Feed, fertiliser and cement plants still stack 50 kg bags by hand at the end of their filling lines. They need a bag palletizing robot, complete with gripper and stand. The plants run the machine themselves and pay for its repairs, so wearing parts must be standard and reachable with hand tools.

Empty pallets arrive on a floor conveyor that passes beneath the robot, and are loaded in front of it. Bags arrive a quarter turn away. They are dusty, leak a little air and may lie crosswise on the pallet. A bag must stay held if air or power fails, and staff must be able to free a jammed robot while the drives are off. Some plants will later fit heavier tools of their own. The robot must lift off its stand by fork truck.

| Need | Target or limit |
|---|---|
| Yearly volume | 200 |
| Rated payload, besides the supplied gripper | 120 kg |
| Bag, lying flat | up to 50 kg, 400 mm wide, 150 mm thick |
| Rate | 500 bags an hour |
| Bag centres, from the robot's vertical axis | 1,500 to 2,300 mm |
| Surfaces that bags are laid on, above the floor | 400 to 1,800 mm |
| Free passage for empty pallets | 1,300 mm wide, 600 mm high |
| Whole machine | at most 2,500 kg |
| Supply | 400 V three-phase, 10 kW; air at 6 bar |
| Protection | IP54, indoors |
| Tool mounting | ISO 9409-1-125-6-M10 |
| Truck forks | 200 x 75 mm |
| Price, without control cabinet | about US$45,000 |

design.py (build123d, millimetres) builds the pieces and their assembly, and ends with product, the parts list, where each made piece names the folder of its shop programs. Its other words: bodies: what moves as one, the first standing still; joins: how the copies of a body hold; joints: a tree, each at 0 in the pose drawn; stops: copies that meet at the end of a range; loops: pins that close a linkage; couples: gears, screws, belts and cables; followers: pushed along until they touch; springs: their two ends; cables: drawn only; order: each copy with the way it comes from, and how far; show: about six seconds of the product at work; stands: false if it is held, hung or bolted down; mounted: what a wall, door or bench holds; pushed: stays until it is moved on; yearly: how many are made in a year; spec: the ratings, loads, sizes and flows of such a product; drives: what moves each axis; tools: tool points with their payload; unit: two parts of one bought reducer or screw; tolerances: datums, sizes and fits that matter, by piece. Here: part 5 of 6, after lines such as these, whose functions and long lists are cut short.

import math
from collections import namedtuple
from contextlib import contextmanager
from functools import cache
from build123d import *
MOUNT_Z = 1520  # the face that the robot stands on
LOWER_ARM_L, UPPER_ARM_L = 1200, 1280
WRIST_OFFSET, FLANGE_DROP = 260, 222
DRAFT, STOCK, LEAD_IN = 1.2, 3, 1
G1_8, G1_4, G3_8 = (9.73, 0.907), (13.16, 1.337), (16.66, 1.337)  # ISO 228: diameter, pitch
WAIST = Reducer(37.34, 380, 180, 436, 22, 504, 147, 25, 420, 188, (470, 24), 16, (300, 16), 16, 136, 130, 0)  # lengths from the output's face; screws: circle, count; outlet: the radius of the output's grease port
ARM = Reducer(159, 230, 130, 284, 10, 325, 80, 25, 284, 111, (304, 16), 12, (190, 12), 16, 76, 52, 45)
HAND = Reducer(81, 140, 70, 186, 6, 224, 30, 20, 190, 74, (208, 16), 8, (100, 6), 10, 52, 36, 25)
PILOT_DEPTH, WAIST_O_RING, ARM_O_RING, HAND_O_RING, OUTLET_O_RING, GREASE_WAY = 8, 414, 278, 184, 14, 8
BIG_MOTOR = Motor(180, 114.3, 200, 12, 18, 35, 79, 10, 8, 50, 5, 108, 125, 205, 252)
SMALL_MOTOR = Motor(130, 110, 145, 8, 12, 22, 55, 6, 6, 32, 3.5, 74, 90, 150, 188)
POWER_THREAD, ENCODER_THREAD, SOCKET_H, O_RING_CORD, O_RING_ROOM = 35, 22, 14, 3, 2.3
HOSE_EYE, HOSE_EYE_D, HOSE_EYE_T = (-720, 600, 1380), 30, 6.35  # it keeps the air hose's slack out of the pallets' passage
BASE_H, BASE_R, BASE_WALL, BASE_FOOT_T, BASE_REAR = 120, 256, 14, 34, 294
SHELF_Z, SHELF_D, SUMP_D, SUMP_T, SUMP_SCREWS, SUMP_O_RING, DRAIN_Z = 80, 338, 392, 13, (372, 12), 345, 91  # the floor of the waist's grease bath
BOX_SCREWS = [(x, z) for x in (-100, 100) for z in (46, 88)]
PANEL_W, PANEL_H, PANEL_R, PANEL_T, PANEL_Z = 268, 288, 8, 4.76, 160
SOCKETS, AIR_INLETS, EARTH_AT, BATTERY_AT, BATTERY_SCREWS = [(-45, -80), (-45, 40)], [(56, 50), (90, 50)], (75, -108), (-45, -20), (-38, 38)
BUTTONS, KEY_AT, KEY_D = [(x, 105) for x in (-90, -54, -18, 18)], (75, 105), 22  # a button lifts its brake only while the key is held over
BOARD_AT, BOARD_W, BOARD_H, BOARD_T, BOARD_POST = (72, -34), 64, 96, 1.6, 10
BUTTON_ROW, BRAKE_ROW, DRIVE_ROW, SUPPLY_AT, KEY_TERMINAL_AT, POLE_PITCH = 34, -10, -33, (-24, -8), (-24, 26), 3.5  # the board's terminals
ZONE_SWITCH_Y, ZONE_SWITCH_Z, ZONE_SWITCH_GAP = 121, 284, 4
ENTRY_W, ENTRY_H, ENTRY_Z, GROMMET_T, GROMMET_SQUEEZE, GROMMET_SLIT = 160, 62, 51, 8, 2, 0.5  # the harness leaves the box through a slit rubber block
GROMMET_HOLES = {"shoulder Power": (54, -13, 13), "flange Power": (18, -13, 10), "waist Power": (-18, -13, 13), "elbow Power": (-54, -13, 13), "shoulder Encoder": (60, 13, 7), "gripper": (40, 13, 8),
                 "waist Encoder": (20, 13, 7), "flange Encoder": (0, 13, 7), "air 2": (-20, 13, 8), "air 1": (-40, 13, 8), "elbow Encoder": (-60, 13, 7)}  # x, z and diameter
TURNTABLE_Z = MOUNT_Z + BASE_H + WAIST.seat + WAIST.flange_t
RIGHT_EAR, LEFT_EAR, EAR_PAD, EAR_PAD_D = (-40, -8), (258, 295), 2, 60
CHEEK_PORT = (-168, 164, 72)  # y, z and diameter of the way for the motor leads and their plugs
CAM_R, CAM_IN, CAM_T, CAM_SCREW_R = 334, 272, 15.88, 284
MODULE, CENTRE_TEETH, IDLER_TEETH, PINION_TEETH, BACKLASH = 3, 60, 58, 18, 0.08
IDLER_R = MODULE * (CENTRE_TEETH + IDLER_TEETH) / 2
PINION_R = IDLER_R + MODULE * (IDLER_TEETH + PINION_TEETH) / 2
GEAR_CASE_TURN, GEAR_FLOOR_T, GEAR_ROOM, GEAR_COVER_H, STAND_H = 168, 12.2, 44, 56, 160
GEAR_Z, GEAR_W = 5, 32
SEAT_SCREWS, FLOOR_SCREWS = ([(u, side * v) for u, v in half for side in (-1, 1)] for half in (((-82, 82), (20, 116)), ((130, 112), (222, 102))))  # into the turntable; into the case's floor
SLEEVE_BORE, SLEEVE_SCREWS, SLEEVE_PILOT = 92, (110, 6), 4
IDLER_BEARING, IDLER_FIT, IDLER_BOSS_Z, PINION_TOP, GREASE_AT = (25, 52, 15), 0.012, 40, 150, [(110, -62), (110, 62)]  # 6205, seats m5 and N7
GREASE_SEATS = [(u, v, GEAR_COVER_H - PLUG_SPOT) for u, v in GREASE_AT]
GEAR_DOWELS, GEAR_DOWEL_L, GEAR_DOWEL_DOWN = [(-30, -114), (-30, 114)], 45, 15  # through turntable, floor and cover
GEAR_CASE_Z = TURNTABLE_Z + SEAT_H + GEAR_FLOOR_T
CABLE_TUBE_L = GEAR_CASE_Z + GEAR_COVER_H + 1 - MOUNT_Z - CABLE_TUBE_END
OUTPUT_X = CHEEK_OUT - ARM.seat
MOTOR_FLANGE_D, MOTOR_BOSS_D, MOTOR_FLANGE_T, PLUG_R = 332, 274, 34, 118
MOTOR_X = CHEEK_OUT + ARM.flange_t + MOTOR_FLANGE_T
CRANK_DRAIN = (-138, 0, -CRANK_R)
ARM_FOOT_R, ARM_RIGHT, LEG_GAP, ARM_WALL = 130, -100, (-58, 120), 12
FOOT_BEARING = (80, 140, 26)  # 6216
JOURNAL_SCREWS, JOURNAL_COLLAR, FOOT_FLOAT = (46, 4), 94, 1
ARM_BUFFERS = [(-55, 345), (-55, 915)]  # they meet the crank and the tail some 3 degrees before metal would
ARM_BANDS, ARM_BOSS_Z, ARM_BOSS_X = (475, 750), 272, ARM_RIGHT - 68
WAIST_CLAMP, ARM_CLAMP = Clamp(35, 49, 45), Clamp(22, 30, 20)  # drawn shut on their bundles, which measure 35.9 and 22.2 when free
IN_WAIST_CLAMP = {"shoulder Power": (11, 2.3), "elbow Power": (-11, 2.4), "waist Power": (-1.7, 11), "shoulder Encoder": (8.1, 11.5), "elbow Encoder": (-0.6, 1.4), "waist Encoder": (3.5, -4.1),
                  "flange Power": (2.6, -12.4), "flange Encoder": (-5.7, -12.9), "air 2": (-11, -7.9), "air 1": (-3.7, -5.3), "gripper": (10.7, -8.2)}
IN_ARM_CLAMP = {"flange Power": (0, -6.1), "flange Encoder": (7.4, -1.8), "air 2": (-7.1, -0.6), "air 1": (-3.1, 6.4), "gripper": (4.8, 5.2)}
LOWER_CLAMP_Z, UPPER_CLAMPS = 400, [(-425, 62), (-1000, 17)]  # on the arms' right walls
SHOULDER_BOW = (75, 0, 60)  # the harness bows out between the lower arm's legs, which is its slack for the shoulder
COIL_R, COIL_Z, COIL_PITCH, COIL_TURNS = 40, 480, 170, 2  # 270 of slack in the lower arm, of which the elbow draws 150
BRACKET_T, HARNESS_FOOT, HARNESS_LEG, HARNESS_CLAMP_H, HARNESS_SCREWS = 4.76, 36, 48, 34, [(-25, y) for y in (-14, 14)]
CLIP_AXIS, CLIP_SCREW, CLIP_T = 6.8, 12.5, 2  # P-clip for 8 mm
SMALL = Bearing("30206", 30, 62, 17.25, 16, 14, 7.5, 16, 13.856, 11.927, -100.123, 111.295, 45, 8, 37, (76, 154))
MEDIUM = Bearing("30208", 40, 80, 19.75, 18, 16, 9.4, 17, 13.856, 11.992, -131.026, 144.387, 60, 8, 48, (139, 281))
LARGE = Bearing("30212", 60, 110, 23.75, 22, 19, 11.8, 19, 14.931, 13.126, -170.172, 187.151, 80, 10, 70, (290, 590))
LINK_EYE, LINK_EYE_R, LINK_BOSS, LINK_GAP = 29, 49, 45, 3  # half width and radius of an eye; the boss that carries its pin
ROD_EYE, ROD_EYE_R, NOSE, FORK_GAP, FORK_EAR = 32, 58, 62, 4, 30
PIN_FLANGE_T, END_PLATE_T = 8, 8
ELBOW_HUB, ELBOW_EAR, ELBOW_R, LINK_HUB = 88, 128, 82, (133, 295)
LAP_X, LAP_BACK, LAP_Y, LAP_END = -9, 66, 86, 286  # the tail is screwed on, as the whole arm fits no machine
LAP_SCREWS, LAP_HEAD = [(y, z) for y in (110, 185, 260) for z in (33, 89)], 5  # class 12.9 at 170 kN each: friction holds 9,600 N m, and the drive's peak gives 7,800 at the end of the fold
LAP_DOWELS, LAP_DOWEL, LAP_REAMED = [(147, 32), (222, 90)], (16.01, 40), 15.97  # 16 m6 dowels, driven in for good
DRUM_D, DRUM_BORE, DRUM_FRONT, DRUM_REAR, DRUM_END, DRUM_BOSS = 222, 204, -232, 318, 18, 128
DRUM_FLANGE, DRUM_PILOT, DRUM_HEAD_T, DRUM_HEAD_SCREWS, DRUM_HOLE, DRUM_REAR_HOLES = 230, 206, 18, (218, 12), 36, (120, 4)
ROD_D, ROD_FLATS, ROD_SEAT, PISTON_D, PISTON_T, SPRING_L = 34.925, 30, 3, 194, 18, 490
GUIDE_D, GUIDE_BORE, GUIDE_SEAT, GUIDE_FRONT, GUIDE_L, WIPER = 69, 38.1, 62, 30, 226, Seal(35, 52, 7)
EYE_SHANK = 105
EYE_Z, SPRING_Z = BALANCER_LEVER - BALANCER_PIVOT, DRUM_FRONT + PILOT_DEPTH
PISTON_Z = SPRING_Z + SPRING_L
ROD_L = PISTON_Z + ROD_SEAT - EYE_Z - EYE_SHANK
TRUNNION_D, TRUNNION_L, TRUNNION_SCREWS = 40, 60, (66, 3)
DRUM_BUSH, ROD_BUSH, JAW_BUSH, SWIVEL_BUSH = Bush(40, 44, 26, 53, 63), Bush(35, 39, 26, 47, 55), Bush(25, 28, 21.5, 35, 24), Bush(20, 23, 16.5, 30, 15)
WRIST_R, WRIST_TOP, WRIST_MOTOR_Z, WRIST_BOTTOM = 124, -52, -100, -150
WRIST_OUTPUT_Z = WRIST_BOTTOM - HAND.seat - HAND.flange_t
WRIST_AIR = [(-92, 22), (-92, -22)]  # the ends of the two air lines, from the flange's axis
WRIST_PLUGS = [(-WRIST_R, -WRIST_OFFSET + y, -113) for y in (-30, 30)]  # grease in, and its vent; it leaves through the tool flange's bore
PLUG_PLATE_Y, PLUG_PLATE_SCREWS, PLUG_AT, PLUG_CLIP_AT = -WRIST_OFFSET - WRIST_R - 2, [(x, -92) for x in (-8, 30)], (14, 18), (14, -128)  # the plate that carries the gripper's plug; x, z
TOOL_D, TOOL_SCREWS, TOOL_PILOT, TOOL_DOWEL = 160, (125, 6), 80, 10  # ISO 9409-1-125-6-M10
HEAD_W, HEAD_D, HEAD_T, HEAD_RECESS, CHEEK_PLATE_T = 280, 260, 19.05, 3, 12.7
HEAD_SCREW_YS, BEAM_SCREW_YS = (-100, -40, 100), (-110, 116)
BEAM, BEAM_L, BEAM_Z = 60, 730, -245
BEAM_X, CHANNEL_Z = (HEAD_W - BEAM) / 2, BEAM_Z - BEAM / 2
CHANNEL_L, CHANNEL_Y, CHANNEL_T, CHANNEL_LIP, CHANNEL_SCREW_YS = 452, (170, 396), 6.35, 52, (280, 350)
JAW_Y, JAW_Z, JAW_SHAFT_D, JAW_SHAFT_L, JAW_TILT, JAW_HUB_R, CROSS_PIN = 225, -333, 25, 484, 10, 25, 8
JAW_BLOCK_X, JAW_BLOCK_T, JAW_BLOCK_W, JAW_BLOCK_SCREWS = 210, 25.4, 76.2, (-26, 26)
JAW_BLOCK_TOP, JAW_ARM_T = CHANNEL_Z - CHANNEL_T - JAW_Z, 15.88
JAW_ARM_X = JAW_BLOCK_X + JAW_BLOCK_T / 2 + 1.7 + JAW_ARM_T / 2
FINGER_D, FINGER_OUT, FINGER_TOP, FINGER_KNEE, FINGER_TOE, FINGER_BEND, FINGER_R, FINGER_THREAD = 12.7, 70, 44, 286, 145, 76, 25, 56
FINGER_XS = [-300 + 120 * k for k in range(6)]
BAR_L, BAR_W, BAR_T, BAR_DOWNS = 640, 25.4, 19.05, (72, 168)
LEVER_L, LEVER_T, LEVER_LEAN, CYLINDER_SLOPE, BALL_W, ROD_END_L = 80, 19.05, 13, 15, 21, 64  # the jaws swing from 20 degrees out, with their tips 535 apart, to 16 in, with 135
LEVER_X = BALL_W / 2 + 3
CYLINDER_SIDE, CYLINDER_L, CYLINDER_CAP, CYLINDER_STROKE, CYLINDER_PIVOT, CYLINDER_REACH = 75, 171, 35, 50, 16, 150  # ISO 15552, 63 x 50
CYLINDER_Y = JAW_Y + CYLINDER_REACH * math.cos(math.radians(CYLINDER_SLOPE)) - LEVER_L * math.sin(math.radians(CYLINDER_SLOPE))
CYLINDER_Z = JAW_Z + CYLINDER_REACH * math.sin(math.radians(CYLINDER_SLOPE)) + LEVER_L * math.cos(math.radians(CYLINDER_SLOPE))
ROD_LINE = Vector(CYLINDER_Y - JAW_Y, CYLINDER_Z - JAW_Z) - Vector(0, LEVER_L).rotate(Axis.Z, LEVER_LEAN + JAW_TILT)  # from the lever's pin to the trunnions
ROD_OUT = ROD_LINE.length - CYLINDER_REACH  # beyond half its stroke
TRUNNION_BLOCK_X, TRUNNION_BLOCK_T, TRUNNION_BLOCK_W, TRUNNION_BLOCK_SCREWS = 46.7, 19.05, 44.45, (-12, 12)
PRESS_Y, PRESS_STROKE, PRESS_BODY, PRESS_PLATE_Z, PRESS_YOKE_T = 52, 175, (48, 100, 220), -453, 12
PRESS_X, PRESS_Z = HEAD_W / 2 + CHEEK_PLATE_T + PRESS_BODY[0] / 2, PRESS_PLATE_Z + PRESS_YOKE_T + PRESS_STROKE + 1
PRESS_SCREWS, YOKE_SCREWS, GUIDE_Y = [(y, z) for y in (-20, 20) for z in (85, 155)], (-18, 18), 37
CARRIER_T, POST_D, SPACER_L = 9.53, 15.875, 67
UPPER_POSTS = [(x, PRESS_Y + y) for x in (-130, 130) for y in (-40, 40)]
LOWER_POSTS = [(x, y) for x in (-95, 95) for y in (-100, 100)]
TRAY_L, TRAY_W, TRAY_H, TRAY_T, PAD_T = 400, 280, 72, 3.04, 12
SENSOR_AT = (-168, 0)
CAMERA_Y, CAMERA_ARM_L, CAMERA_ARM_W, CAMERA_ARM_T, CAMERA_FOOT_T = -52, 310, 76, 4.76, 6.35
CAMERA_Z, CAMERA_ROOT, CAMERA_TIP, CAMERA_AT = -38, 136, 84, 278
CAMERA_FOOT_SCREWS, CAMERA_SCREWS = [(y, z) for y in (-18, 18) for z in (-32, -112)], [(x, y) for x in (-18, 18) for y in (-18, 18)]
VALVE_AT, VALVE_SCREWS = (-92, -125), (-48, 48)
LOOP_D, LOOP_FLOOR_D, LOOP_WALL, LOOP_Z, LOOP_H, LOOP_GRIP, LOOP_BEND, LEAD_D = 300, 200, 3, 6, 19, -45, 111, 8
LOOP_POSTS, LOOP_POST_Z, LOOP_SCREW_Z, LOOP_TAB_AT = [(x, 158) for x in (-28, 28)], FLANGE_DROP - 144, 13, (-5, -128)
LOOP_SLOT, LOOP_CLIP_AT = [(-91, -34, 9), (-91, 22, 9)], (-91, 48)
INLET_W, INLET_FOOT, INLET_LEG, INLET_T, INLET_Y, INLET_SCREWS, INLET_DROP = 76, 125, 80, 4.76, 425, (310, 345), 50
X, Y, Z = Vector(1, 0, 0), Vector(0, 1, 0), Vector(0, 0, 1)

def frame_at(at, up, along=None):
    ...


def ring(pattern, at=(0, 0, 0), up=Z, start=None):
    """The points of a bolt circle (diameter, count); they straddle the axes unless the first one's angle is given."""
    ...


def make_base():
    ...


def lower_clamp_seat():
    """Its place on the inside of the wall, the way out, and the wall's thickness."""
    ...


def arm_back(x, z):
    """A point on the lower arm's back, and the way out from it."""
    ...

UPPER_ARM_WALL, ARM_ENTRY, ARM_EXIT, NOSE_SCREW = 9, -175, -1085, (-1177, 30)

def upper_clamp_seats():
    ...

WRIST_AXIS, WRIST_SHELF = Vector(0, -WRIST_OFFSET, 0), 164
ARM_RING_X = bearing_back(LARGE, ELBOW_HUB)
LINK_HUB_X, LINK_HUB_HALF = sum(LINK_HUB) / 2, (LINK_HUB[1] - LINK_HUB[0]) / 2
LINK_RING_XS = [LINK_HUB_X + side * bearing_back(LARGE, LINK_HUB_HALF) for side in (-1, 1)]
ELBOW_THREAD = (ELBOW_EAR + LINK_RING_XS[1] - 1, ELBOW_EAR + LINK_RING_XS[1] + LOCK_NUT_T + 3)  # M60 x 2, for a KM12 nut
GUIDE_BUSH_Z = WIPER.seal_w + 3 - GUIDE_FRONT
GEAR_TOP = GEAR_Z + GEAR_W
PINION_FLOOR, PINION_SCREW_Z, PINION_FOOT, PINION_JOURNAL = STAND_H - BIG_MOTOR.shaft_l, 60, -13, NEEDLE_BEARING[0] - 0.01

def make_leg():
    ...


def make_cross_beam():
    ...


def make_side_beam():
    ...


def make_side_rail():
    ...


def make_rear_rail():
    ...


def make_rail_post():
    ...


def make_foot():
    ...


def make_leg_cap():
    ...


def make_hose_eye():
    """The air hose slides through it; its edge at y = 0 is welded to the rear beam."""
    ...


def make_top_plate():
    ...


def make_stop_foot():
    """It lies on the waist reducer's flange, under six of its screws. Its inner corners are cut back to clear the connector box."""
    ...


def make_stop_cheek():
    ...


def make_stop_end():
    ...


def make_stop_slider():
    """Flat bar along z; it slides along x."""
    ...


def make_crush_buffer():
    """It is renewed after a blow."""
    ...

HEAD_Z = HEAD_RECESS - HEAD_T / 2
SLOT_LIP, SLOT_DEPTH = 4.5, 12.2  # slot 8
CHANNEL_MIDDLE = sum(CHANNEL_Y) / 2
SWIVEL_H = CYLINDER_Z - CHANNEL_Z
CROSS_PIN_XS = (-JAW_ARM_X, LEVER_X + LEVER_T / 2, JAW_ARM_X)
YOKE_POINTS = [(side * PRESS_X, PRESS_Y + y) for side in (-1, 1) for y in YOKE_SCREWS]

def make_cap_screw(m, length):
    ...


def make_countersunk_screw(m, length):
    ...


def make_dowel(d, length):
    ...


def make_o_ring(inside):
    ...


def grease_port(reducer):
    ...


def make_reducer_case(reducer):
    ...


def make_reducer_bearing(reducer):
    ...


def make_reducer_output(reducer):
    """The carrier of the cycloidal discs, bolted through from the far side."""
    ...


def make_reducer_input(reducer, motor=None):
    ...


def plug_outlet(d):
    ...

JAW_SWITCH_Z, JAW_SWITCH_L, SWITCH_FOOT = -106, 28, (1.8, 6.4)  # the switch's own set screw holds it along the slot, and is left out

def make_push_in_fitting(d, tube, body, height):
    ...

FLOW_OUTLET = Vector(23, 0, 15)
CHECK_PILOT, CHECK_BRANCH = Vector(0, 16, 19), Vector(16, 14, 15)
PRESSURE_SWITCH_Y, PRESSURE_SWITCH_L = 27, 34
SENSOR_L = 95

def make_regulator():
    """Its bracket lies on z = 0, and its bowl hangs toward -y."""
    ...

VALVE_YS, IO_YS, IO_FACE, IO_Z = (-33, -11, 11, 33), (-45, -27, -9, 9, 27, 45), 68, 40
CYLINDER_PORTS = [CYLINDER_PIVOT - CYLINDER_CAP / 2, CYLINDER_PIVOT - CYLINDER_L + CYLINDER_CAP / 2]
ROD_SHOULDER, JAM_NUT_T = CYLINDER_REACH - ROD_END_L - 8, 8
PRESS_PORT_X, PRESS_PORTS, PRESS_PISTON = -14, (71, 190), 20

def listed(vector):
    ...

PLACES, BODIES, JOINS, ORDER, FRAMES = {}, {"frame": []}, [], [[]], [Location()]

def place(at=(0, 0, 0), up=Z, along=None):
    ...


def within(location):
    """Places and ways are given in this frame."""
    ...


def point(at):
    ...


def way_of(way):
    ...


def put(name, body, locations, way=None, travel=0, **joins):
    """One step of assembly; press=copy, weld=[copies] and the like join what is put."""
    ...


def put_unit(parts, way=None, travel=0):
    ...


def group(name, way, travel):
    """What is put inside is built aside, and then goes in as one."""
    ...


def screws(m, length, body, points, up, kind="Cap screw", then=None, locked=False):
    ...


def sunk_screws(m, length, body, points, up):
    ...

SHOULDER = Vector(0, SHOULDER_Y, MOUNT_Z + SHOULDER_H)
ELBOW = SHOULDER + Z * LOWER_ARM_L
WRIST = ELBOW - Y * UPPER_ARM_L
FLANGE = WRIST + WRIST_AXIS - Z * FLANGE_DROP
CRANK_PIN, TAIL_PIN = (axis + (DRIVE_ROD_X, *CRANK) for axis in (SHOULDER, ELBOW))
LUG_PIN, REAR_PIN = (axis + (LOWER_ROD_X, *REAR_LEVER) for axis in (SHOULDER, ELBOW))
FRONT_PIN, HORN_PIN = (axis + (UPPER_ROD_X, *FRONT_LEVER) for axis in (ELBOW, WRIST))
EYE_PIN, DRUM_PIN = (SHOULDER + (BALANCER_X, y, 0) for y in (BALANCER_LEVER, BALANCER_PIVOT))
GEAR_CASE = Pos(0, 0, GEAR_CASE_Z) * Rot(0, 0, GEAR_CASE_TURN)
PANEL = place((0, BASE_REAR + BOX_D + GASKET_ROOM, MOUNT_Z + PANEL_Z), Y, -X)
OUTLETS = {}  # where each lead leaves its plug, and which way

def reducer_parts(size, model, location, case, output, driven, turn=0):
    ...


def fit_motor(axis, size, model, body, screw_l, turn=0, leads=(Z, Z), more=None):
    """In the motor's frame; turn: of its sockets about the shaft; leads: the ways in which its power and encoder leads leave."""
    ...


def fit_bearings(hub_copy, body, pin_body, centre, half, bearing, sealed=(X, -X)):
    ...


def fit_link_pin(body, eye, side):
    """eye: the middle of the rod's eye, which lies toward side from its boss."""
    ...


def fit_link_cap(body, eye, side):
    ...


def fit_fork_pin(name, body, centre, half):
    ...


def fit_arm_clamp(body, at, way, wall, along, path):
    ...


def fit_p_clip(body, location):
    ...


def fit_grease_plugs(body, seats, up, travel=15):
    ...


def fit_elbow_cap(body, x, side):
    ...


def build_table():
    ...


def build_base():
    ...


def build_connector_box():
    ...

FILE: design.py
def fit_pinion(rotor):
    with within(place(Z * STAND_H, -Z)):
        put("Pinion", rotor, Location(), -Z, BIG_MOTOR.shaft_l)
        screws(12, 45, rotor, [Z * PINION_SCREW_Z], -Z, locked=True)


def build_waist_motor():
    with within(GEAR_CASE * place((PINION_R, 0, STAND_H), -Z)):
        fit_motor("waist", "Big", BIG_MOTOR, "turntable", 35, 90, (Z, (Z + Y).normalized()), fit_pinion)


def build_waist_gears():
    with within(GEAR_CASE):
        with group("gear floor", Z, 40):
            floor = put("Gear floor", "turntable", Pos(0, 0, -GEAR_FLOOR_T))
            pin = put("Idler pin", "turntable", Pos(IDLER_R, 0), Z, 20, press=floor)
            put("Needle bearing", "turntable", Pos(PINION_R, 0), Z, 20, press=floor)
            put("Long dowel 10", "turntable", [Pos(u, v, -GEAR_FLOOR_T - GEAR_DOWEL_DOWN) for u, v in GEAR_DOWELS], -Z, 40, press=floor)
            with group("idler", Z, 50):  # pressed on by a sleeve on the inner rings, with an anvil under the pin
                gear = put("Idler gear", "idler", Pos(IDLER_R, 0) * Rot(0, 0, 180 / IDLER_TEETH))
                for z in (GEAR_Z + IDLER_BEARING[2], GEAR_Z):
                    outer, inner = put_unit([("Bearing 6205 outer", "idler", Pos(IDLER_R, 0, z)), ("Bearing 6205 inner", "turntable", Pos(IDLER_R, 0, z))], -Z, 35)
                    JOINS.extend([[outer, gear, "press"], [inner, pin, "press"]])
        put("Centre gear", "centre gear", Location(), [Z * (SLEEVE_PILOT + 2), X * -3 * MODULE, Z * GEAR_TOP])  # down beside the idler, sideways into mesh, and onto its pilot
        screws(8, 35, "centre gear", ring(SLEEVE_SCREWS, Z * (GEAR_TOP - 9)), Z)
        cover = put("Gear cover", "turntable", Location(), Z, 60)
        for length, points in ((60, SEAT_SCREWS), (40, FLOOR_SCREWS)):
            screws(10, length, "turntable", [(u, v, 28) for u, v in points], Z, then=Z * 600)
        put("Cable tube", "turntable", Pos(0, 0, GEAR_COVER_H + 1), Z, CABLE_TUBE_L + 5, press=cover)
        put("Tube seal", "frame", Pos(0, 0, MOUNT_Z + SHELF_Z - SUMP_T - GEAR_CASE_Z), -Z, 250, press="Sump cover-1")
        fit_grease_plugs("turntable", GREASE_SEATS, Z)
        with within(place((0, -WAIST_CLAMP.stand, GEAR_COVER_H + 1), Z, Y)):
            with group("harness bracket", Z, 30):
                put("Harness bracket", "turntable", Location())
                put(f"Harness clamp {WAIST_CLAMP.bore}", "turntable", place(Z * HARNESS_CLAMP_H, X, Z), X, 20)
                screws(6, 16, "turntable", [(-BRACKET_T, 0, HARNESS_CLAMP_H)], -X, locked=True)
            screws(6, 16, "turntable", [(x, y, BRACKET_T) for x, y in HARNESS_SCREWS], Z, locked=True)


def build_shoulder():
    collar = ARM_RIGHT + FOOT_BEARING[2] + FOOT_FLOAT
    with group("lower arm", Z, 340), within(Pos(SHOULDER)):
        arm = put("Lower arm", "lower arm", Location())
        fit_arm_clamp("lower arm", *lower_clamp_seat(), Z, [X * 80, Z * -560])
        screws(8, 12, "lower arm", [(ARM_BOSS_X, 0, ARM_BOSS_Z)], -X)  # blanks a hole for the user's fittings
        outer, _ = put_unit([(f"Bearing 6216 {part}", body, place(X * ARM_RIGHT, X)) for part, body in (("outer", "lower arm"), ("inner", "crank"))], -X, 30)
        JOINS.append([outer, arm, "press"])
        put("Crank", "crank", Location(), -X, 30)
        put("Drain plug", "crank", place(Z + CRANK_DRAIN, -Z), -Z, 12)
        put("Crank journal", "crank", place(X * collar, -X), X, 60)
        screws(10, 70, "crank", ring(JOURNAL_SCREWS, X * (collar + PIN_FLANGE_T), X), X)
        put("Long buffer", "lower arm", [place(*arm_back(x, z)) for x, z in ARM_BUFFERS], arm_back(*ARM_BUFFERS[0])[1], 20)
        eye = place(EYE_PIN - SHOULDER, Y)
        with group("balancer eye", Y, 100), within(eye):
            fit_bearings(put("Balancer eye", "piston", Location()), "piston", "lower arm", (0, 0, 0), LINK_EYE, SMALL, [-X])
        fit_link_pin("lower arm", EYE_PIN - SHOULDER, X)
        with within(eye):
            fit_link_cap("piston", (0, 0, 0), X)
    for axis, link, side in (("elbow", "crank", -X), ("shoulder", "lower arm", X)):
        with within(Pos(SHOULDER)):
            if link == "crank":
                put("Outlet O-ring", link, place((PILOT_DEPTH - 1 - OUTPUT_X + O_RING_ROOM / 2, 0, -ARM.outlet), side), side, 12)
            put_unit(reducer_parts("Arm", ARM, output := place(side * OUTPUT_X, side, -Z), "turntable", link, f"{axis} rotor"), side, 100)
            if link == "lower arm":
                put("Drain plug", link, output * place(grease_port(ARM), -Z), [X * -110, Y * -300])
            screws(ARM.output_m, 100, link, ring(ARM.output_screws, side * (OUTPUT_X + ARM.grip), X), side, locked=True)
            put("Arm O-ring", "turntable", place(side * (OUTPUT_X + ARM.length + O_RING_ROOM / 2), side), side, 25)
            put("Motor flange", "turntable", place(side * MOTOR_X, side), side, 30)
            screws(ARM.case_m, 70, "turntable", ring(ARM.case_screws, side * (MOTOR_X - 13), X), side, "Painted screw")
            fit_grease_plugs("turntable", [side * MOTOR_X + Y * y for y in (-PLUG_R, PLUG_R)], side)
            with within(place(side * MOTOR_X, -side, -Z)):
                fit_motor(axis, "Big", BIG_MOTOR, "turntable", 30, leads=[Y * -side.X] * 2)


def build_elbow():
    with group("upper arm", Z, 220), within(Pos(ELBOW)):
        arm = put("Upper arm", "upper arm", Location())
        for seat, path in zip(upper_clamp_seats(), ([X * 38, Z * -120], [X * 32, Y * (ARM_EXIT - UPPER_CLAMPS[1][0]), Z * 100])):
            fit_arm_clamp("upper arm", *seat, Y, path)
        screws(8, 12, "upper arm", [(-NOSE - STOCK, *NOSE_SCREW)], -X, "Painted screw")  # blanks a hole for the user's fittings
        tail = put("Tail", "upper arm", Location(), -X, 30)
        screws(20, 100, "upper arm", [(LAP_BACK - LAP_HEAD, y, z) for y, z in LAP_SCREWS], X, locked=True)
        put("Dowel 16", "upper arm", [place((LAP_X - LAP_DOWEL[1] / 2, y, z), X) for y, z in LAP_DOWELS], X, 100, press=[arm, tail])
        fit_bearings(arm, "upper arm", "lower arm", (0, 0, 0), ELBOW_HUB, LARGE)
        fit_bearings(arm, "upper arm", "wrist", WRIST - ELBOW, NOSE, MEDIUM)
    put("Elbow shaft", "lower arm", place(ELBOW - X * ELBOW_EAR, X), -X, ELBOW_THREAD[1] + 5, press="Lower arm-1")
    fit_elbow_cap("lower arm", -ELBOW_EAR, -X)
    put("Elbow sleeve", "lower arm", place(ELBOW + X * ARM_RING_X, X), X, 230)
    with group("elbow link", X, 180), within(Pos(ELBOW)):
        fit_bearings(put("Elbow link", "elbow link", Location()), "elbow link", "lower arm", X * LINK_HUB_X, LINK_HUB_HALF, LARGE, [-X])
    put("Lock nut", "lower arm", place(ELBOW + X * LINK_RING_XS[1], X), X, 20)
    fit_elbow_cap("elbow link", LINK_HUB[1], X)
    with group("drive rod", Y, 130), within(Pos(CRANK_PIN)):
        link = put("Drive rod", "drive rod", Location())
        for body, z in (("crank", 0), ("upper arm", LOWER_ARM_L)):
            fit_bearings(link, "drive rod", body, Z * z, ROD_EYE, MEDIUM)
    for body, centre in (("crank", CRANK_PIN), ("upper arm", TAIL_PIN)):
        fit_fork_pin("Rod pin", body, centre, ROD_EYE)


def build_wrist():
    with group("wrist", -Y, 150), within(Pos(WRIST + WRIST_AXIS)):
        put("Wrist", "wrist", Pos(-WRIST_AXIS))
        with group("wrist reducer", -Z, 50):
            put_unit(reducer_parts("Hand", HAND, Pos(0, 0, WRIST_OUTPUT_Z), "wrist", "gripper", "flange rotor"))
            put("Drain plug", "gripper", place(grease_port(HAND) + Z * WRIST_OUTPUT_Z, -Z), -Z, 12)
            put("Tool flange", "gripper", Pos(0, 0, -FLANGE_DROP), -Z, 15)
            screws(HAND.output_m, 70, "gripper", ring(HAND.output_screws, Z * (WRIST_OUTPUT_Z + HAND.grip)), Z, locked=True)
            put("Hand O-ring", "wrist", Pos(0, 0, WRIST_OUTPUT_Z + HAND.length + O_RING_ROOM / 2), Z, 25)
        screws(HAND.case_m, 35, "wrist", ring(HAND.case_screws, Z * (WRIST_OUTPUT_Z + HAND.seat)), -Z, "Painted screw")
        with within(place(Z * WRIST_MOTOR_Z, -Z)):
            fit_motor("flange", "Small", SMALL_MOTOR, "wrist", 25, -90, (-Z, -Z))
        put("Air fitting", "wrist", [Pos(x, y, WRIST_TOP) for x, y in WRIST_AIR], Z, 10)
        fit_grease_plugs("wrist", [Vector(at) - WRIST_AXIS for at in WRIST_PLUGS], -X, 20)
        with within(place(Y * (PLUG_PLATE_Y + WRIST_OFFSET), -Y)):
            with group("plug plate", Z, 30):
                put("Plug plate", "wrist", Location())
                put("Gripper socket", "wrist", Pos(*PLUG_AT, BRACKET_T), Z, 25)
                put("Panel nut", "wrist", place((*PLUG_AT, 0), -Z), -Z, 20)
                fit_p_clip("wrist", Pos(*PLUG_CLIP_AT, BRACKET_T))
            put("Cable ring", "wrist", Pos(*PLUG_PLATE_SCREWS[0], BRACKET_T), Z, 20)
            screws(6, 16, "wrist", [(x, z, BRACKET_T + under) for (x, z), under in zip(PLUG_PLATE_SCREWS, (CLIP_T, 0))], Z)
            plug = place((*PLUG_AT, BRACKET_T + 3), Z, -Y)
            put("Gripper plug", "wrist", plug, Z, SOCKET_H + 2)
            OUTLETS["gripper"] = (point((plug * Pos(plug_outlet(ENCODER_THREAD))).position), -Z)
        with within(Pos(0, 0, -FLANGE_DROP)):
            put("Lead tray", "wrist", Location(), -Z, 110)
            put("Tray sleeve", "wrist", [Pos(x, y, LOOP_SCREW_Z) for x, y in LOOP_POSTS], -Z, 80)
            put("Washer M6", "wrist", [place((x, y, LOOP_SCREW_Z), -Z) for x, y in LOOP_POSTS], -Z, 12)
            screws(6, 80, "wrist", [(x, y, LOOP_SCREW_Z - 1.6) for x, y in LOOP_POSTS], -Z, "Nylon patch screw")
        screws(5, 10, "wrist", [(LOOP_TAB_AT[0], PLUG_PLATE_Y + WRIST_OFFSET - BRACKET_T - 6, LOOP_TAB_AT[1])], -Y, "Nylon patch screw")
    fit_fork_pin("Wrist pin", "wrist", WRIST, NOSE)


def build_levelling_rods():
    for name, start, heading, length, way, ends in (("Lower rod", LUG_PIN, Z, LOWER_ARM_L, X, (("turntable", X), ("elbow link", X))), ("Upper rod", FRONT_PIN, -Y, UPPER_ARM_L, Z, (("elbow link", -X), ("wrist", X)))):
        body, frame = name.lower(), place(start, heading)
        with group(body, way, 110), within(frame):
            link = put(name, body, Location())
            for z, (boss, side) in zip((0, length), ends):
                fit_bearings(link, body, boss, Z * z, LINK_EYE, SMALL, [-side])
        for z, (boss, side) in zip((0, length), ends):
            fit_link_pin(boss, start + heading * z, side)
            with within(frame):
                fit_link_cap(body, Z * z, side)


def build_balancer():
    with within(place(DRUM_PIN, Y)):
        put("Stud with thread lock", "piston", Pos(0, 0, EYE_Z + EYE_SHANK + 35), Z, 40)
        put("Piston rod", "piston", Pos(0, 0, PISTON_Z + ROD_SEAT - ROD_L / 2), Z, 40)
        with group("balancer", Z, ROD_L), within(Pos(0, 0, SPRING_Z)):  # its head is drawn down on the springs under a press; the piston then lies on the drum's end until its screw draws it to the rod
            head = put("Drum head", "drum", Location())
            put("Spring sleeve", "drum", Location(), Z, 20)
            guide = put("Rod guide", "drum", Location(), Z, GUIDE_FRONT + GUIDE_L, press=head)
            for z, way in ((GUIDE_BUSH_Z, -Z), (GUIDE_L, Z)):
                put(f"Bush {ROD_BUSH.bore}", "drum", place(Z * z, way), way, 40, press=guide)
            put("Rod wiper", "drum", Pos(0, 0, -GUIDE_FRONT), -Z, 12, press=guide)
            for name in ("Outer spring", "Inner spring"):
                put(name, "drum", Location(), Z, SPRING_L + 10)
            put("Piston", "piston", Pos(0, 0, SPRING_L), Z, 20)
            drum = put("Balancer drum", "drum", Pos(0, 0, -SPRING_Z), Z, DRUM_REAR - DRUM_FRONT)
            screws(6, 30, "drum", ring(DRUM_HEAD_SCREWS, Z * -(PILOT_DEPTH + DRUM_HEAD_T)), -Z, "Painted screw")
            for side in (X, -X):
                put(f"Bush {DRUM_BUSH.bore}", "drum", place(side * DRUM_BOSS - Z * SPRING_Z, side), side, 30, press=drum)
        screws(20, 65, "piston", [Z * (PISTON_Z + PISTON_T)], Z, then=Z * 40, locked=True)
        put("Drum plug", "drum", Pos(0, 0, DRUM_REAR), Z, 15, press=drum)
    for x, side in ((RIGHT_EAR[0], -X), (LEFT_EAR[1], X)):
        face = Vector(x, DRUM_PIN.Y, DRUM_PIN.Z)
        put("Trunnion pin", "turntable", place(face, -side), side, TRUNNION_L + 2)
        sunk_screws(6, 20, "turntable", ring(TRUNNION_SCREWS, face + side * PIN_FLANGE_T, side, 90), side)


JAW = Pos(0, JAW_Y, JAW_Z) * Rot(JAW_TILT, 0, 0)
SWIVEL = Pos(0, CYLINDER_Y, CYLINDER_Z) * Rot(90 + math.degrees(math.atan2(ROD_LINE.Y, ROD_LINE.X)), 0, 0)
JAW_ENDS = {"front": Rot(0, 0, 180), "rear": Location()}


def build_jaw(end):
    jaw, barrel, piston, web = f"{end} jaw", f"{end} cylinder", f"{end} piston", CHANNEL_Z - CHANNEL_T
    with group(jaw, -Z, 160):
        put("Jaw channel", "gripper", place((0, CHANNEL_MIDDLE, CHANNEL_Z), -Z, -X))
        for side in (X, -X):
            with group(f"{end} jaw block {side.X:+.0f}", -Z, 60):
                bar = put("Jaw block", "gripper", place(side * JAW_BLOCK_X + (0, JAW_Y, JAW_Z + (JAW_BLOCK_TOP - JAW_HUB_R) / 2), Z, Y))
                put(f"Bush {JAW_BUSH.bore}", "gripper", place(side * (JAW_BLOCK_X + JAW_BLOCK_T / 2) + (0, JAW_Y, JAW_Z), side), side, 25, press=bar)
            screws(10, 25, "gripper", [side * JAW_BLOCK_X + (0, JAW_Y + y, CHANNEL_Z) for y in JAW_BLOCK_SCREWS], Z, locked=True)
        with within(JAW):
            hubs = [put("Jaw lever", jaw, place(X * LEVER_X, X), -Z, 100)]
            put("Jaw shaft", jaw, place((0, 0, 0), X), X, JAW_SHAFT_L)
            hubs += [put("Jaw arm", jaw, place(side * JAW_ARM_X - X * JAW_ARM_T / 2, X), side, 25) for side in (X, -X)]
            for x, hub_copy in zip((CROSS_PIN_XS[1], JAW_ARM_X, -JAW_ARM_X), hubs):
                put("Cross pin", jaw, place((x, -JAW_HUB_R, 0), Y), -Y, 55, press=hub_copy)
            with group(f"{end} rake", Y, 20):
                put("Finger bar", jaw, place((0, FINGER_OUT, -BAR_DOWNS[1]), X))
                put("Finger", jaw, [Pos(x, FINGER_OUT, -FINGER_TOP) for x in FINGER_XS], -Z, 140)
                put("Nut M12 with thread lock", jaw, [place((x, FINGER_OUT, -BAR_DOWNS[0] - BAR_T / 2), -Z) for x in FINGER_XS], Z, 55)
                put("Finger bar", jaw, place((0, FINGER_OUT, -BAR_DOWNS[0]), X), Z, 45)
                put("Nut M12 with thread lock", jaw, [Pos(x, FINGER_OUT, BAR_T / 2 - BAR_DOWNS[0]) for x in FINGER_XS], Z, 25)
            screws(8, 40, jaw, [(x, FINGER_OUT + BAR_W / 2, -v) for x in (-JAW_ARM_X, JAW_ARM_X) for v in BAR_DOWNS], Y, locked=True)
        with group(barrel, Z, 60):
            with within(SWIVEL):
                put_unit([("Jaw cylinder", barrel, Location()), ("Jaw cylinder rod", piston, Pos(0, 0, ROD_OUT)), ("Jaw switch", barrel, Pos(CYLINDER_SIDE / 2 - 4.5, 0, JAW_SWITCH_Z))])
                OUTLETS[barrel, "switch"] = (point((CYLINDER_SIDE / 2, 0, JAW_SWITCH_Z + JAW_SWITCH_L - 3)), way_of(X))
                put("Jam nut", piston, Pos(0, 0, ROD_SHOULDER + ROD_OUT), Z, 35)
                put_unit([("Rod end", piston, Pos(0, 0, ROD_LINE.length)), ("Rod end ball", jaw, Pos(0, 0, ROD_LINE.length))], Z, 30)
                for port, z in zip("AB", CYLINDER_PORTS):
                    put("Jaw check valve", barrel, seat := place((0, CYLINDER_SIDE / 2, z), Y, Z), Y, 10)
                    for name, at in (("pilot", CHECK_PILOT), ("branch", CHECK_BRANCH)):
                        OUTLETS[barrel, port, name] = (point((seat * Pos(at)).position), way_of(X))
                    OUTLETS[barrel, port] = (point((0, CYLINDER_SIDE / 2 + FLOW_OUTLET.Z, z + FLOW_OUTLET.X)), way_of(Z))
            for side in (X, -X):
                with group(f"{end} swivel block {side.X:+.0f}", side, 25):
                    bar = put("Swivel block", "gripper", place(side * (TRUNNION_BLOCK_X + TRUNNION_BLOCK_T / 2) + (0, CYLINDER_Y, CHANNEL_Z + SWIVEL_H / 2 + 10), Z, Y * side.X))
                    put(f"Bush {SWIVEL_BUSH.bore}", "gripper", place(side * TRUNNION_BLOCK_X + (0, CYLINDER_Y, CYLINDER_Z), -side), -side, 20, press=bar)
        screws(8, 25, "gripper", [(x * (TRUNNION_BLOCK_X + TRUNNION_BLOCK_T / 2), CYLINDER_Y + y, web) for x in (-1, 1) for y in TRUNNION_BLOCK_SCREWS], -Z, locked=True)
        with within(SWIVEL * Pos(0, 0, ROD_LINE.length)):
            put("Washer M16", jaw, place(X * BALL_W / 2, X), Y, 40)
            screws(16, 40, jaw, [X * -BALL_W / 2], -X, locked=True)
    screws(8, 18, "gripper", [(x, y, web) for x in (-BEAM_X, BEAM_X) for y in CHANNEL_SCREW_YS], -Z, locked=True)


def build_press():
    levels = [PRESS_PLATE_Z - k * (CARRIER_T + SPACER_L) for k in range(3)]
    at = lambda points, z: [(x, y, z) for x, y in points]
    for side in (X, -X):
        with within(Pos(side * PRESS_X + (0, PRESS_Y, PRESS_Z))):
            put_unit([("Press cylinder", "gripper", Location()), ("Press yoke", "press", Location())], side, 20)
            screws(8, 60, "gripper", [side * PRESS_BODY[0] / 2 + (0, y, z) for y, z in PRESS_SCREWS], side)
            for port, z in zip("AB", PRESS_PORTS):
                put("Press flow control", "gripper", place((PRESS_PORT_X, PRESS_BODY[1] / 2, z), Y, side), Y, 10)
                OUTLETS["press", side.X, port] = (point(Vector(PRESS_PORT_X, PRESS_BODY[1] / 2 + FLOW_OUTLET.Z, z) + side * FLOW_OUTLET.X), way_of(side))
    for name, top, above, below in (("Carrier plate", levels[0], YOKE_POINTS, UPPER_POSTS), ("Middle plate", levels[1], UPPER_POSTS, LOWER_POSTS)):
        with group(name.lower(), -Z, 20):
            put(name, "press", Pos(0, 0, top - CARRIER_T))
            put("Post", "press", [Pos(p) for p in at(below, top - CARRIER_T - SPACER_L / 2)], -Z, 10)
            screws(8, 25, "press", at(below, top), Z, "Flat screw" if below is UPPER_POSTS else "Cap screw", locked=True)
        screws(8, 20 if above is YOKE_POINTS else 25, "press", at(above, top - CARRIER_T), -Z, locked=True)
    with group("press tray", -Z, 80):
        tray = put("Press tray", "press", Pos(0, 0, levels[2] - TRAY_T))
        put("Press pad", "press", Pos(0, 0, levels[2] - TRAY_T - PAD_T), -Z, 10, glue=tray)
        put("Switch nut", "press", place((*SENSOR_AT, levels[2] - TRAY_T), -Z), -Z, 20)
        put("Sack sensor", "press", place((*SENSOR_AT, levels[2] - TRAY_T - 8), -Z), Z, 20)
        put("Switch nut", "press", Pos(*SENSOR_AT, levels[2]), Z, SENSOR_L)
        OUTLETS["sack sensor"] = (point((*SENSOR_AT, levels[2] - TRAY_T - 8 + SENSOR_L)), Z)
    screws(8, 20, "press", at(LOWER_POSTS, levels[2] - TRAY_T), -Z, "Button screw", locked=True)

def build_gripper():
    outside = HEAD_W / 2 + CHEEK_PLATE_T
    with group("head plate", -Z, 20):
        head = put("Head plate", "gripper", Pos(0, 0, HEAD_RECESS - HEAD_T))
        put("Dowel 10", "gripper", Pos(0, TOOL_SCREWS[0] / 2, -14), Z, 20, press=head)
        fit_p_clip("gripper", place((*LOOP_CLIP_AT, HEAD_RECESS - HEAD_T), -Z, -X))
    screws(10, 35, "gripper", ring(TOOL_SCREWS, Z * (HEAD_RECESS - HEAD_T), start=0), -Z)
    for side, x in ((-X, -outside), (X, HEAD_W / 2)):
        with group(f"side plate {side.X:+.0f}", side, 20):
            put("Side plate", "gripper", place(X * x, X))
            if side == X:
                with within(place((HEAD_W / 2, *VALVE_AT), -X)):
                    put("Valve island", "gripper", Location(), Z, 20)
                    screws(6, 35, "gripper", [(0, v, 24) for v in VALVE_SCREWS], Z)
                    put("Air fitting", "gripper", place((36, 0, 12), X), X, 10)
                    put("Pressure switch", "gripper", place((36, PRESSURE_SWITCH_Y, 12), X), X, 10)
                    OUTLETS["pressure switch"] = (point((36 + PRESSURE_SWITCH_L, PRESSURE_SWITCH_Y, 12)), way_of(X))
        screws(8, 30, "gripper", [side * outside + (0, y, HEAD_Z) for y in HEAD_SCREW_YS], side, locked=True)
        with group(f"beam {side.X:+.0f}", -Z, 70), within(Pos(side * BEAM_X + Z * BEAM_Z)):
            put("Gripper beam", "gripper", place((0, 0, 0), Y))
            slots = [(side, BEAM_SCREW_YS), (-Z, [-y for y in CHANNEL_SCREW_YS[::-1]] + list(CHANNEL_SCREW_YS))] + [(Z, [-y for y in INLET_SCREWS[::-1]])] * (side == X)
            for up, ys in slots:
                for y in ys:
                    put("Slot nut", "gripper", place(up * (BEAM / 2 - SLOT_LIP) + Y * y, up, Y), Y, BEAM_L / 2 - y + 15)
        put("Washer M8", "gripper", [place(side * outside + (0, y, BEAM_Z), side) for y in BEAM_SCREW_YS], side, 10)
        screws(8, 25, "gripper", [side * (outside + 1.6) + (0, y, BEAM_Z) for y in BEAM_SCREW_YS], side, locked=True)
    for end, turn in JAW_ENDS.items():
        with within(turn):
            build_jaw(end)
    build_press()
    with within(place((BEAM_X, -INLET_Y, BEAM_Z + BEAM / 2 + INLET_T), -Z, -Y)):
        with group("air inlet", -Z, 90):
            put("Inlet bracket", "gripper", Location())
            put("Hose bulkhead", "gripper", place(Z * INLET_DROP, X), X, 30)
            put("Panel nut", "gripper", place((-INLET_T, 0, INLET_DROP), -X), -X, 25)
        screws(8, 16, "gripper", [(y - INLET_Y, 0, 0) for y in INLET_SCREWS], -Z, locked=True)
    with within(Pos(-outside, CAMERA_Y, CAMERA_Z)):
        with group("camera arm", -X, 20):
            foot = put("Camera foot", "gripper", place((0, 0, 0), -X))
            deck = put("Camera deck", "gripper", place(X * -CAMERA_FOOT_T, -Z, -X), -X, 10, weld=foot)
            put("Camera web", "gripper", [place((-CAMERA_FOOT_T, y, 0), Y, -X) for y in (-CAMERA_ARM_W / 2, CAMERA_ARM_W / 2 - CAMERA_ARM_T)], -X, 10, weld=[foot, deck])
        screws(6, 16, "gripper", [(-CAMERA_FOOT_T, y, z) for y, z in CAMERA_FOOT_SCREWS], -X)
        with within(place(X * -(CAMERA_FOOT_T + CAMERA_AT), Z, -X)):
            put("Camera", "gripper", Pos(0, 0, -CAMERA_ARM_T), -Z, 70)
            screws(4, 12, "gripper", [(u, v, 0) for u, v in CAMERA_SCREWS], Z)


build_table()
build_base()
build_connector_box()
build_waist_gears()
build_shoulder()
build_elbow()
build_wrist()
build_waist_motor()
build_levelling_rods()
build_balancer()
with within(Pos(FLANGE)):
    build_gripper()

# ================================================================ cables and hoses
CABLES = []
POWER_LEAD, SIGNAL_LEAD, AIR_LINE = "#f06414 plastic", "black rubber", "#1452d2 plastic"


def cable(d, finish, *stations):
    """Each station is (body, point, direction)."""
    CABLES.append({"d": d, "finish": finish, "through": [[body, listed(point(at)), listed(way_of(Vector(way).normalized()))] for body, at, way in stations]})


def leaving(body, outlet):
    return body, outlet[0], outlet[1]


def entering(body, outlet):
    return body, outlet[0], -outlet[1]


def io_socket(k, origin=(0, 0, 0)):
    return "gripper", Vector(origin) + (HEAD_W / 2 - IO_Z, VALVE_AT[0] - IO_FACE, VALVE_AT[1] + IO_YS[k]), Y


def on_panel(at, depth, offset=(0, 0)):
    return (PANEL * Pos(at[0] + offset[0], at[1] + offset[1], -depth)).position


WAIST_CLAMP_Z = GEAR_CASE_Z + GEAR_COVER_H + 1 + HARNESS_CLAMP_H


def up_the_waist(name, start):
    """From the grommet through the base and up the cable tube to the clamp on the turntable: 700 mm in which the leads twist."""
    (u, v, _), (x, y) = GROMMET_HOLES[name], IN_WAIST_CLAMP[name]
    low = MOUNT_Z + 21 + y
    return [("frame", start, -Y), *[("frame", (u, BASE_REAR + depth, MOUNT_Z + ENTRY_Z + v), -Y) for depth in (20, -6)], ("frame", (1.3 * x, 50 + 1.1 * y, low), -Y),
            ("frame", (1.1 * x, 1.1 * y, low + 50), Z), *[("turntable", (x, y, WAIST_CLAMP_Z + z), Z) for z in (-14, 10)]]


def up_the_arm(x, y):
    """Past the shoulder's axis, inside both arms, and out over the wrist pivot; x, y: the lead's place in the bundle."""
    through = lambda body, origin, seat, way: [(body, origin + seat[0] - seat[1] * ARM_CLAMP.stand + way * k, way) for k in (-12, 12)]
    turn = lambda vector, k: Vector(vector).rotate(Axis.Z, 90 * k)
    coil = [("lower arm", SHOULDER + turn(X * -COIL_R, k) + Z * (COIL_Z + COIL_PITCH * k / 4), turn(Y * -COIL_R, k) + Z * COIL_PITCH / math.tau) for k in range(1, 4 * COIL_TURNS)]
    rear, front = (through("upper arm", ELBOW, seat, -Y) for seat in upper_clamp_seats())
    stations = [("turntable", (-34, -105, 2095), (0, -1, 0.9)), ("lower arm", SHOULDER + SHOULDER_BOW, Z), *through("lower arm", SHOULDER, lower_clamp_seat(), Z), *coil,
                ("lower arm", SHOULDER + (-25, -5, 860), (0.1, -0.5, 1)), ("lower arm", SHOULDER + (0, -84, 985), (0, -0.5, 1)), ("upper arm", ELBOW + (0, ARM_ENTRY, -25), (0, -0.4, 1)),
                ("upper arm", ELBOW + (-16, -330, 66), (-0.15, -1, 0)), *rear, *front, ("upper arm", ELBOW + (0, ARM_EXIT - 12, 68), (0.2, -1, 1))]
    frames = [(body, Vector(at), Vector(way).normalized()) for body, at, way in stations]
    return [(body, frame_at(at, way, X - way * way.X).from_local_coords((x, y)), way) for body, at, way in frames]


def lay_harness():
    power, signal = (lambda k: on_panel(SOCKETS[0], 15, (19 * k - 28.5, 0))), (lambda k: on_panel(SOCKETS[1], 15, (11 * k - 33, 0)))
    for k, (axis, side) in enumerate((("shoulder", 1), ("elbow", -1))):
        for name, d, finish, start, lift in (("Power", 13, POWER_LEAD, power(2 * k), -14), ("Encoder", 7, SIGNAL_LEAD, signal(4 * k), -2)):
            port = Vector(0, CHEEK_PORT[0], TURNTABLE_Z + CHEEK_PORT[1] + lift)
            cable(d, finish, *up_the_waist(f"{axis} {name}", start), ("turntable", (side * 75, -28, WAIST_CLAMP_Z + 76 + lift), (side, -0.7, 0)),
                  ("turntable", port + (side * 175, 12, 0), (side, -0.8, 0)), ("turntable", port + (side * 290, -16, 0), X * side), entering("turntable", OUTLETS[axis, name]))
    for name, d, finish, start, via, rise in (("Power", 13, POWER_LEAD, power(3), (-105, 120, 240), 0), ("Encoder", 7, SIGNAL_LEAD, signal(5), (-125, 104, 262), 0.5)):
        cable(d, finish, *up_the_waist(f"waist {name}", start), ("turntable", Z * TURNTABLE_Z + via, (-1, 0.6, rise)), entering("turntable", OUTLETS["waist", name]))
    to_wrist = lambda name, start: up_the_waist(name, start) + up_the_arm(*IN_ARM_CLAMP[name])
    over = lambda x, z: ("wrist", WRIST + (x, -70, z), (x / 150, -1, 0))
    cable(10, POWER_LEAD, *to_wrist("flange Power", power(1)), over(0, 122), entering("wrist", OUTLETS["flange", "Power"]))
    cable(7, SIGNAL_LEAD, *to_wrist("flange Encoder", signal(3)), over(0, 146), entering("wrist", OUTLETS["flange", "Encoder"]))
    for name, inlet, (x, y), z in zip(("air 2", "air 1"), AIR_INLETS, WRIST_AIR, (112, 126)):
        cable(8, AIR_LINE, *to_wrist(name, on_panel(inlet, 19)), over(-42, z), ("wrist", WRIST + WRIST_AXIS + (x, y, WRIST_TOP + 21), -Z))
    on_plate = lambda at, out: WRIST + (at[0], PLUG_PLATE_Y - out, at[1])
    cable(8, "grey rubber", *to_wrist("gripper", signal(2)), over(26, 136), ("wrist", WRIST + (30, -285, 126), (-0.1, -1, -0.3)), ("wrist", on_plate((PLUG_AT[0], 58), -48), -Z),
          ("wrist", on_plate(PLUG_AT, -13), -Y))
    cable(36, SIGNAL_LEAD, *up_the_arm(0, 0)[-9:-5])  # corrugated sleeve over the elbow; it slides in the lower arm's window
    lying = lambda body, r, z, angle, way: (body, FLANGE + Vector(r, 0, z + LEAD_D / 2 + 0.2).rotate(Axis.Z, angle), Vector(way).rotate(Axis.Z, angle))
    outer, inner, floor = (LOOP_D - LEAD_D) / 2, (TOOL_D + LEAD_D) / 2 + 0.5, LOOP_Z + LOOP_WALL
    cable(LEAD_D, "grey rubber", leaving("wrist", OUTLETS["gripper"]), ("wrist", on_plate((PLUG_AT[0], -42), 42), -Z), *[("wrist", on_plate((PLUG_CLIP_AT[0], PLUG_CLIP_AT[1] + k), BRACKET_T + CLIP_AXIS), -Z) for k in (8, -8)],
          lying("wrist", outer - 8, floor + 10, LOOP_GRIP - 25, (0.1, 1, -0.6)), *[lying("wrist", outer, floor, angle, Y) for angle in range(LOOP_GRIP, LOOP_BEND + 1, 26)],
          lying("wrist", (outer + inner) / 2 + 4, floor, LOOP_BEND + 15, (-1, 0.27, 0)), *[lying("gripper", inner, HEAD_RECESS, angle, -Y) for angle in range(LOOP_BEND, -130, -30)],
          ("gripper", FLANGE + (-86, -28, HEAD_RECESS + 3), (-0.4, 1, -0.35)), *[("gripper", FLANGE + (*LOOP_CLIP_AT, HEAD_RECESS - HEAD_T - CLIP_AXIS) + Y * k, Y) for k in (-16, 8)],
          ("gripper", FLANGE + (-54, 96, -36), (1, 0, -0.3)), ("gripper", FLANGE + (-14, 50, -48), -Y), ("gripper", FLANGE + (12, -165, -70), -Y), ("gripper", FLANGE + (56, -208, -78), X), io_socket(5, FLANGE))
    terminal = lambda u, v: on_panel(BOARD_AT, BOARD_POST + BOARD_T + 8, (u, -v))
    for d, start, end in [(4, on_panel(at, 28, (4, 0)), terminal(POLE_PITCH * (2 * k - 3), BUTTON_ROW)) for k, at in enumerate(BUTTONS)] + [
            (6, on_panel(SOCKETS[0], 15, (34, v)), terminal(*at)) for v, at in ((11, (0, DRIVE_ROW)), (0, SUPPLY_AT), (-11, (0, BRAKE_ROW)))] + [
            (3, on_panel(BATTERY_AT, 22), on_panel(SOCKETS[1], 15, (0, -11))), (5, on_panel(KEY_AT, 45 - PANEL_T), terminal(*KEY_TERMINAL_AT))]:
        cable(d, SIGNAL_LEAD, ("frame", start, -Y), ("frame", (start + end) / 2 - Y * (20 + 3 * d), end - start), ("frame", end, Y))
    cable(4, "#b4c81e plastic", ("frame", on_panel(SOCKETS[0], 15, (-34, -11)), -Y), ("frame", on_panel(EARTH_AT, 40, (-70, -8)), -X), ("frame", on_panel(EARTH_AT, 9.7), Y))
    cable(4, "#b4c81e plastic", ("frame", on_panel(EARTH_AT, 9.7), -Y), ("frame", (BOX_SCREWS[0][0], BASE_REAR + 24, MOUNT_Z + BOX_SCREWS[0][1]), -Y))  # earth, on to the base
    cable(5, SIGNAL_LEAD, ("frame", (0, CAM_R + ZONE_SWITCH_GAP + SENSOR_L, MOUNT_Z + ZONE_SWITCH_Z), Y), ("frame", (12, BASE_REAR + 158, MOUNT_Z + 262), -Z), ("frame", on_panel(SOCKETS[1], 15, (33, 0)), Y))


def lay_gripper_lines():
    own = lambda outlet: (outlet[0] - FLANGE, outlet[1])
    inlet = Vector(BEAM_X, -INLET_Y, BEAM_Z + BEAM / 2 + INLET_T - INLET_DROP)
    port = lambda valve, line: ("gripper", (HEAD_W / 2 - 12, VALVE_AT[0] + 36, VALVE_AT[1] + VALVE_YS[valve] + (5 if line == "A" else -5)), Y)
    cable(12, AIR_LINE, leaving("frame", OUTLETS["regulator"]), ("frame", (-962, 590, 1300), (0.1, 0.5, -1)), ("frame", (-840, 640, 545), X), ("frame", HOSE_EYE, Z),  # spare length, which the arm draws up
          ("frame", (-600, 420, 1690), (0.3, -1, 0.3)), ("frame", (-545, 190, 1715), -Y), ("frame", (-560, -190, 1715), -Y),
          ("frame", (-520, -430, 1770), (0.4, -1, 0.5)), ("gripper", FLANGE + (-60, 680, -670), (0.4, -0.8, 1)), ("gripper", FLANGE + (20, 440, -385), (-0.1, -0.3, 1)), ("gripper", FLANGE + (-80, 405, -215), (-0.5, -0.5, 1)),
          ("gripper", FLANGE + (-175, 130, -30), (-0.3, -1, 0.3)), ("gripper", FLANGE + (-225, -90, -20), (0, -1, -0.2)),
          ("gripper", FLANGE + (-183, -440, -300), (0.4, -0.5, -1)), ("gripper", FLANGE + (61, -530, -578), X), ("gripper", FLANGE + (135, -520, -400), Z), ("gripper", FLANGE + inlet - Y * 14, Y))
    with within(Pos(FLANGE)):
        cable(8, AIR_LINE, ("gripper", inlet + Y * 24, Y), ("gripper", (BEAM_X + 52, -383, -215), (0.3, 0.2, 1)), ("gripper", (BEAM_X + 20, -290, -165), Y), ("gripper", (HEAD_W / 2 - 12, VALVE_AT[0] - 57, VALVE_AT[1]), Y))
        for valve, (end, side) in enumerate((("front", -1), ("rear", 1))):
            for line, x in (("A", 50), ("B", 64)):
                at, way = own(OUTLETS[f"{end} cylinder", line])
                turn = [("gripper", (x + 20, 8 - x / 2, port(valve, line)[1][2]), -X), ("gripper", (x - 30, -140, -150 - x / 4), -Y)] + [("gripper", (22, -330, -152), (0, -1, 0.1))] * (line == "B") if side < 0 else [("gripper", (x, 140, -150 - x / 4), Y)]
                cable(8, AIR_LINE, port(valve, line), *turn, entering(f"{end} cylinder", (at, way)))
            for line, other, bow in (("A", "B", 36), ("B", "A", 22)):
                start, stop = own(OUTLETS[f"{end} cylinder", line, "branch"]), own(OUTLETS[f"{end} cylinder", other, "pilot"])
                along = (stop[0] - start[0]).normalized()
                cable(4, AIR_LINE, leaving(f"{end} cylinder", start), *[(f"{end} cylinder", at + (way + along * k) * bow, along) for (at, way), k in ((start, 1), (stop, -1))], entering(f"{end} cylinder", stop))
        at, way = own(OUTLETS["pressure switch"])
        cable(3, SIGNAL_LEAD, leaving("gripper", (at, way)), ("gripper", at + (-14, -14, 0), -X), io_socket(4))
        for valve, side in ((2, 1), (3, -1)):
            for line in "AB":
                at, way = own(OUTLETS["press", side, line])
                cable(8, AIR_LINE, port(valve, line), ("gripper", (side * 110, 150, at.Z + 8), (side, 1, 0)), ("gripper", at + (side * 10, 64, 0), X * side), entering("gripper", (at, way)))
        tip = Vector(-HEAD_W / 2 - CHEEK_PLATE_T - CAMERA_FOOT_T - CAMERA_AT - 46, CAMERA_Y, CAMERA_Z - CAMERA_ARM_T - 20)
        cable(8, SIGNAL_LEAD, ("gripper", tip, -X), ("gripper", tip + (-32, 0, -90), -Z), ("gripper", (-392, CAMERA_Y, -290), X), ("gripper", (-190, -140, -196), (1, -0.5, 0.3)), ("gripper", (50, -200, -125), X), io_socket(2))
        cable(12, SIGNAL_LEAD, leaving("press", own(OUTLETS["sack sensor"])), ("press", (-232, -34, -474), (-1, -0.6, 0.3)), ("gripper", (-280, -90, -330), Z), ("gripper", (-170, -165, -190), (1, -0.2, 0.4)),
              ("gripper", (48, -212, -146), X), io_socket(1))
        at, way = own(OUTLETS["front cylinder", "switch"])
        cable(3, SIGNAL_LEAD, leaving("front cylinder", (at, way)), ("gripper", (-56, at.Y + 40, -162), Y), ("gripper", (0, -280, -128), (1, 1, 0.2)), io_socket(3))
        at, way = own(OUTLETS["rear cylinder", "switch"])
        cable(3, SIGNAL_LEAD, leaving("rear cylinder", (at, way)), ("gripper", (62, at.Y - 40, -190), -Y), ("gripper", (62, -165, -178), -Y), ("gripper", (84, -192, -168), X), io_socket(0))


lay_harness()
lay_gripper_lines()


def hinge(name, on, moves, at, axis=X, travel=None, **words):
    return {"name": name, "type": "hinge", "on": on, "moves": moves, "at": listed(at), "axis": listed(axis), **({"range": travel} if travel else {}), **words}


def slide(name, on, moves, at, axis, travel=None, **words):
    return {**hinge(name, on, moves, at, axis, travel, **words), "type": "slide"}


def loop(first, second, at):
    return {"between": [first, second], "at": listed(at), "axis": [1, 0, 0]}


def in_gripper(end, location, at=(0, 0, 0)):
    return (Pos(FLANGE) * JAW_ENDS[end] * location * Pos(Vector(at))).position


def in_gear_case(x):
    return (GEAR_CASE * Pos(x, 0)).position


JAW_SHUT, JAW_OPEN = (round(side * CYLINDER_STROKE / 2 - ROD_OUT, 1) for side in (-1, 1))

if __name__ == "__main__":
    assembly = Compound(children=[
        *[at * piece for piece in [make_foot()] for at in PLACES["Foot"]],  # Foot
        *[at * piece for piece in [make_leg()] for at in PLACES["Leg"]],  # Leg
        *[at * piece for piece in [make_leg_cap()] for at in PLACES["Leg cap"]],  # Leg cap
        *[at * piece for piece in [make_side_rail()] for at in PLACES["Side rail"]],  # Side rail
        *[at * piece for piece in [make_rear_rail()] for at in PLACES["Rear rail"]],  # Rear rail
        *[at * piece for piece in [make_rail_post()] for at in PLACES["Rail post"]],  # Rail post
        *[at * piece for piece in [make_side_beam()] for at in PLACES["Side beam"]],  # Side beam
        *[at * piece for piece in [make_cross_beam()] for at in PLACES["Cross beam"]],  # Cross beam
        *[at * piece for piece in [make_top_plate()] for at in PLACES["Top plate"]],  # Top plate
        *[at * piece for piece in [make_hose_eye()] for at in PLACES["Hose eye"]],  # Hose eye
        *[at * piece for piece in [make_dowel(12, 32)] for at in PLACES["Dowel 12"]],  # Dowel 12
        *[at * piece for piece in [make_regulator()] for at in PLACES["Filter regulator"]],  # Filter regulator
        *[at * piece for piece in [make_cap_screw(5, 10)] for at in PLACES["Cap screw M5x10"]],  # Cap screw M5x10
        *[at * piece for piece in [make_push_in_fitting(G1_4[0], 12, 19.8, 26)] for at in PLACES["Hose fitting"]],  # Hose fitting
        *[at * piece for piece in [make_base()] for at in PLACES["Base"]],  # Base
        *[at * piece for piece in [make_o_ring(WAIST_O_RING)] for at in PLACES["Waist O-ring"]],  # Waist O-ring
        *[at * piece for piece in [make_reducer_case(WAIST)] for at in PLACES["Waist reducer case"]],  # Waist reducer case
        *[at * piece for piece in [make_reducer_output(WAIST)] for at in PLACES["Waist reducer output"]],  # Waist reducer output
        *[at * piece for piece in [make_reducer_input(WAIST)] for at in PLACES["Waist reducer input"]],  # Waist reducer input
        *[at * piece for piece in [make_reducer_bearing(WAIST)] for at in PLACES["Waist reducer bearing"]],  # Waist reducer bearing
        *[at * piece for piece in [make_stop_foot()] for at in PLACES["Stop foot"]],  # Stop foot
        *[at * piece for piece in [make_stop_cheek()] for at in PLACES["Stop cheek"]],  # Stop cheek
        *[at * piece for piece in [make_stop_end()] for at in PLACES["Stop end"]],  # Stop end
        *[at * piece for piece in [make_crush_buffer()] for at in PLACES["Crush buffer"]],  # Crush buffer
        *[at * piece for piece in [make_countersunk_screw(6, 30)] for at in PLACES["Countersunk screw M6x30 with thread lock"]],  # Countersunk screw M6x30 with thread lock
        *[at * piece for piece in [make_stop_slider()] for at in PLACES["Stop slider"]],  # Stop slider
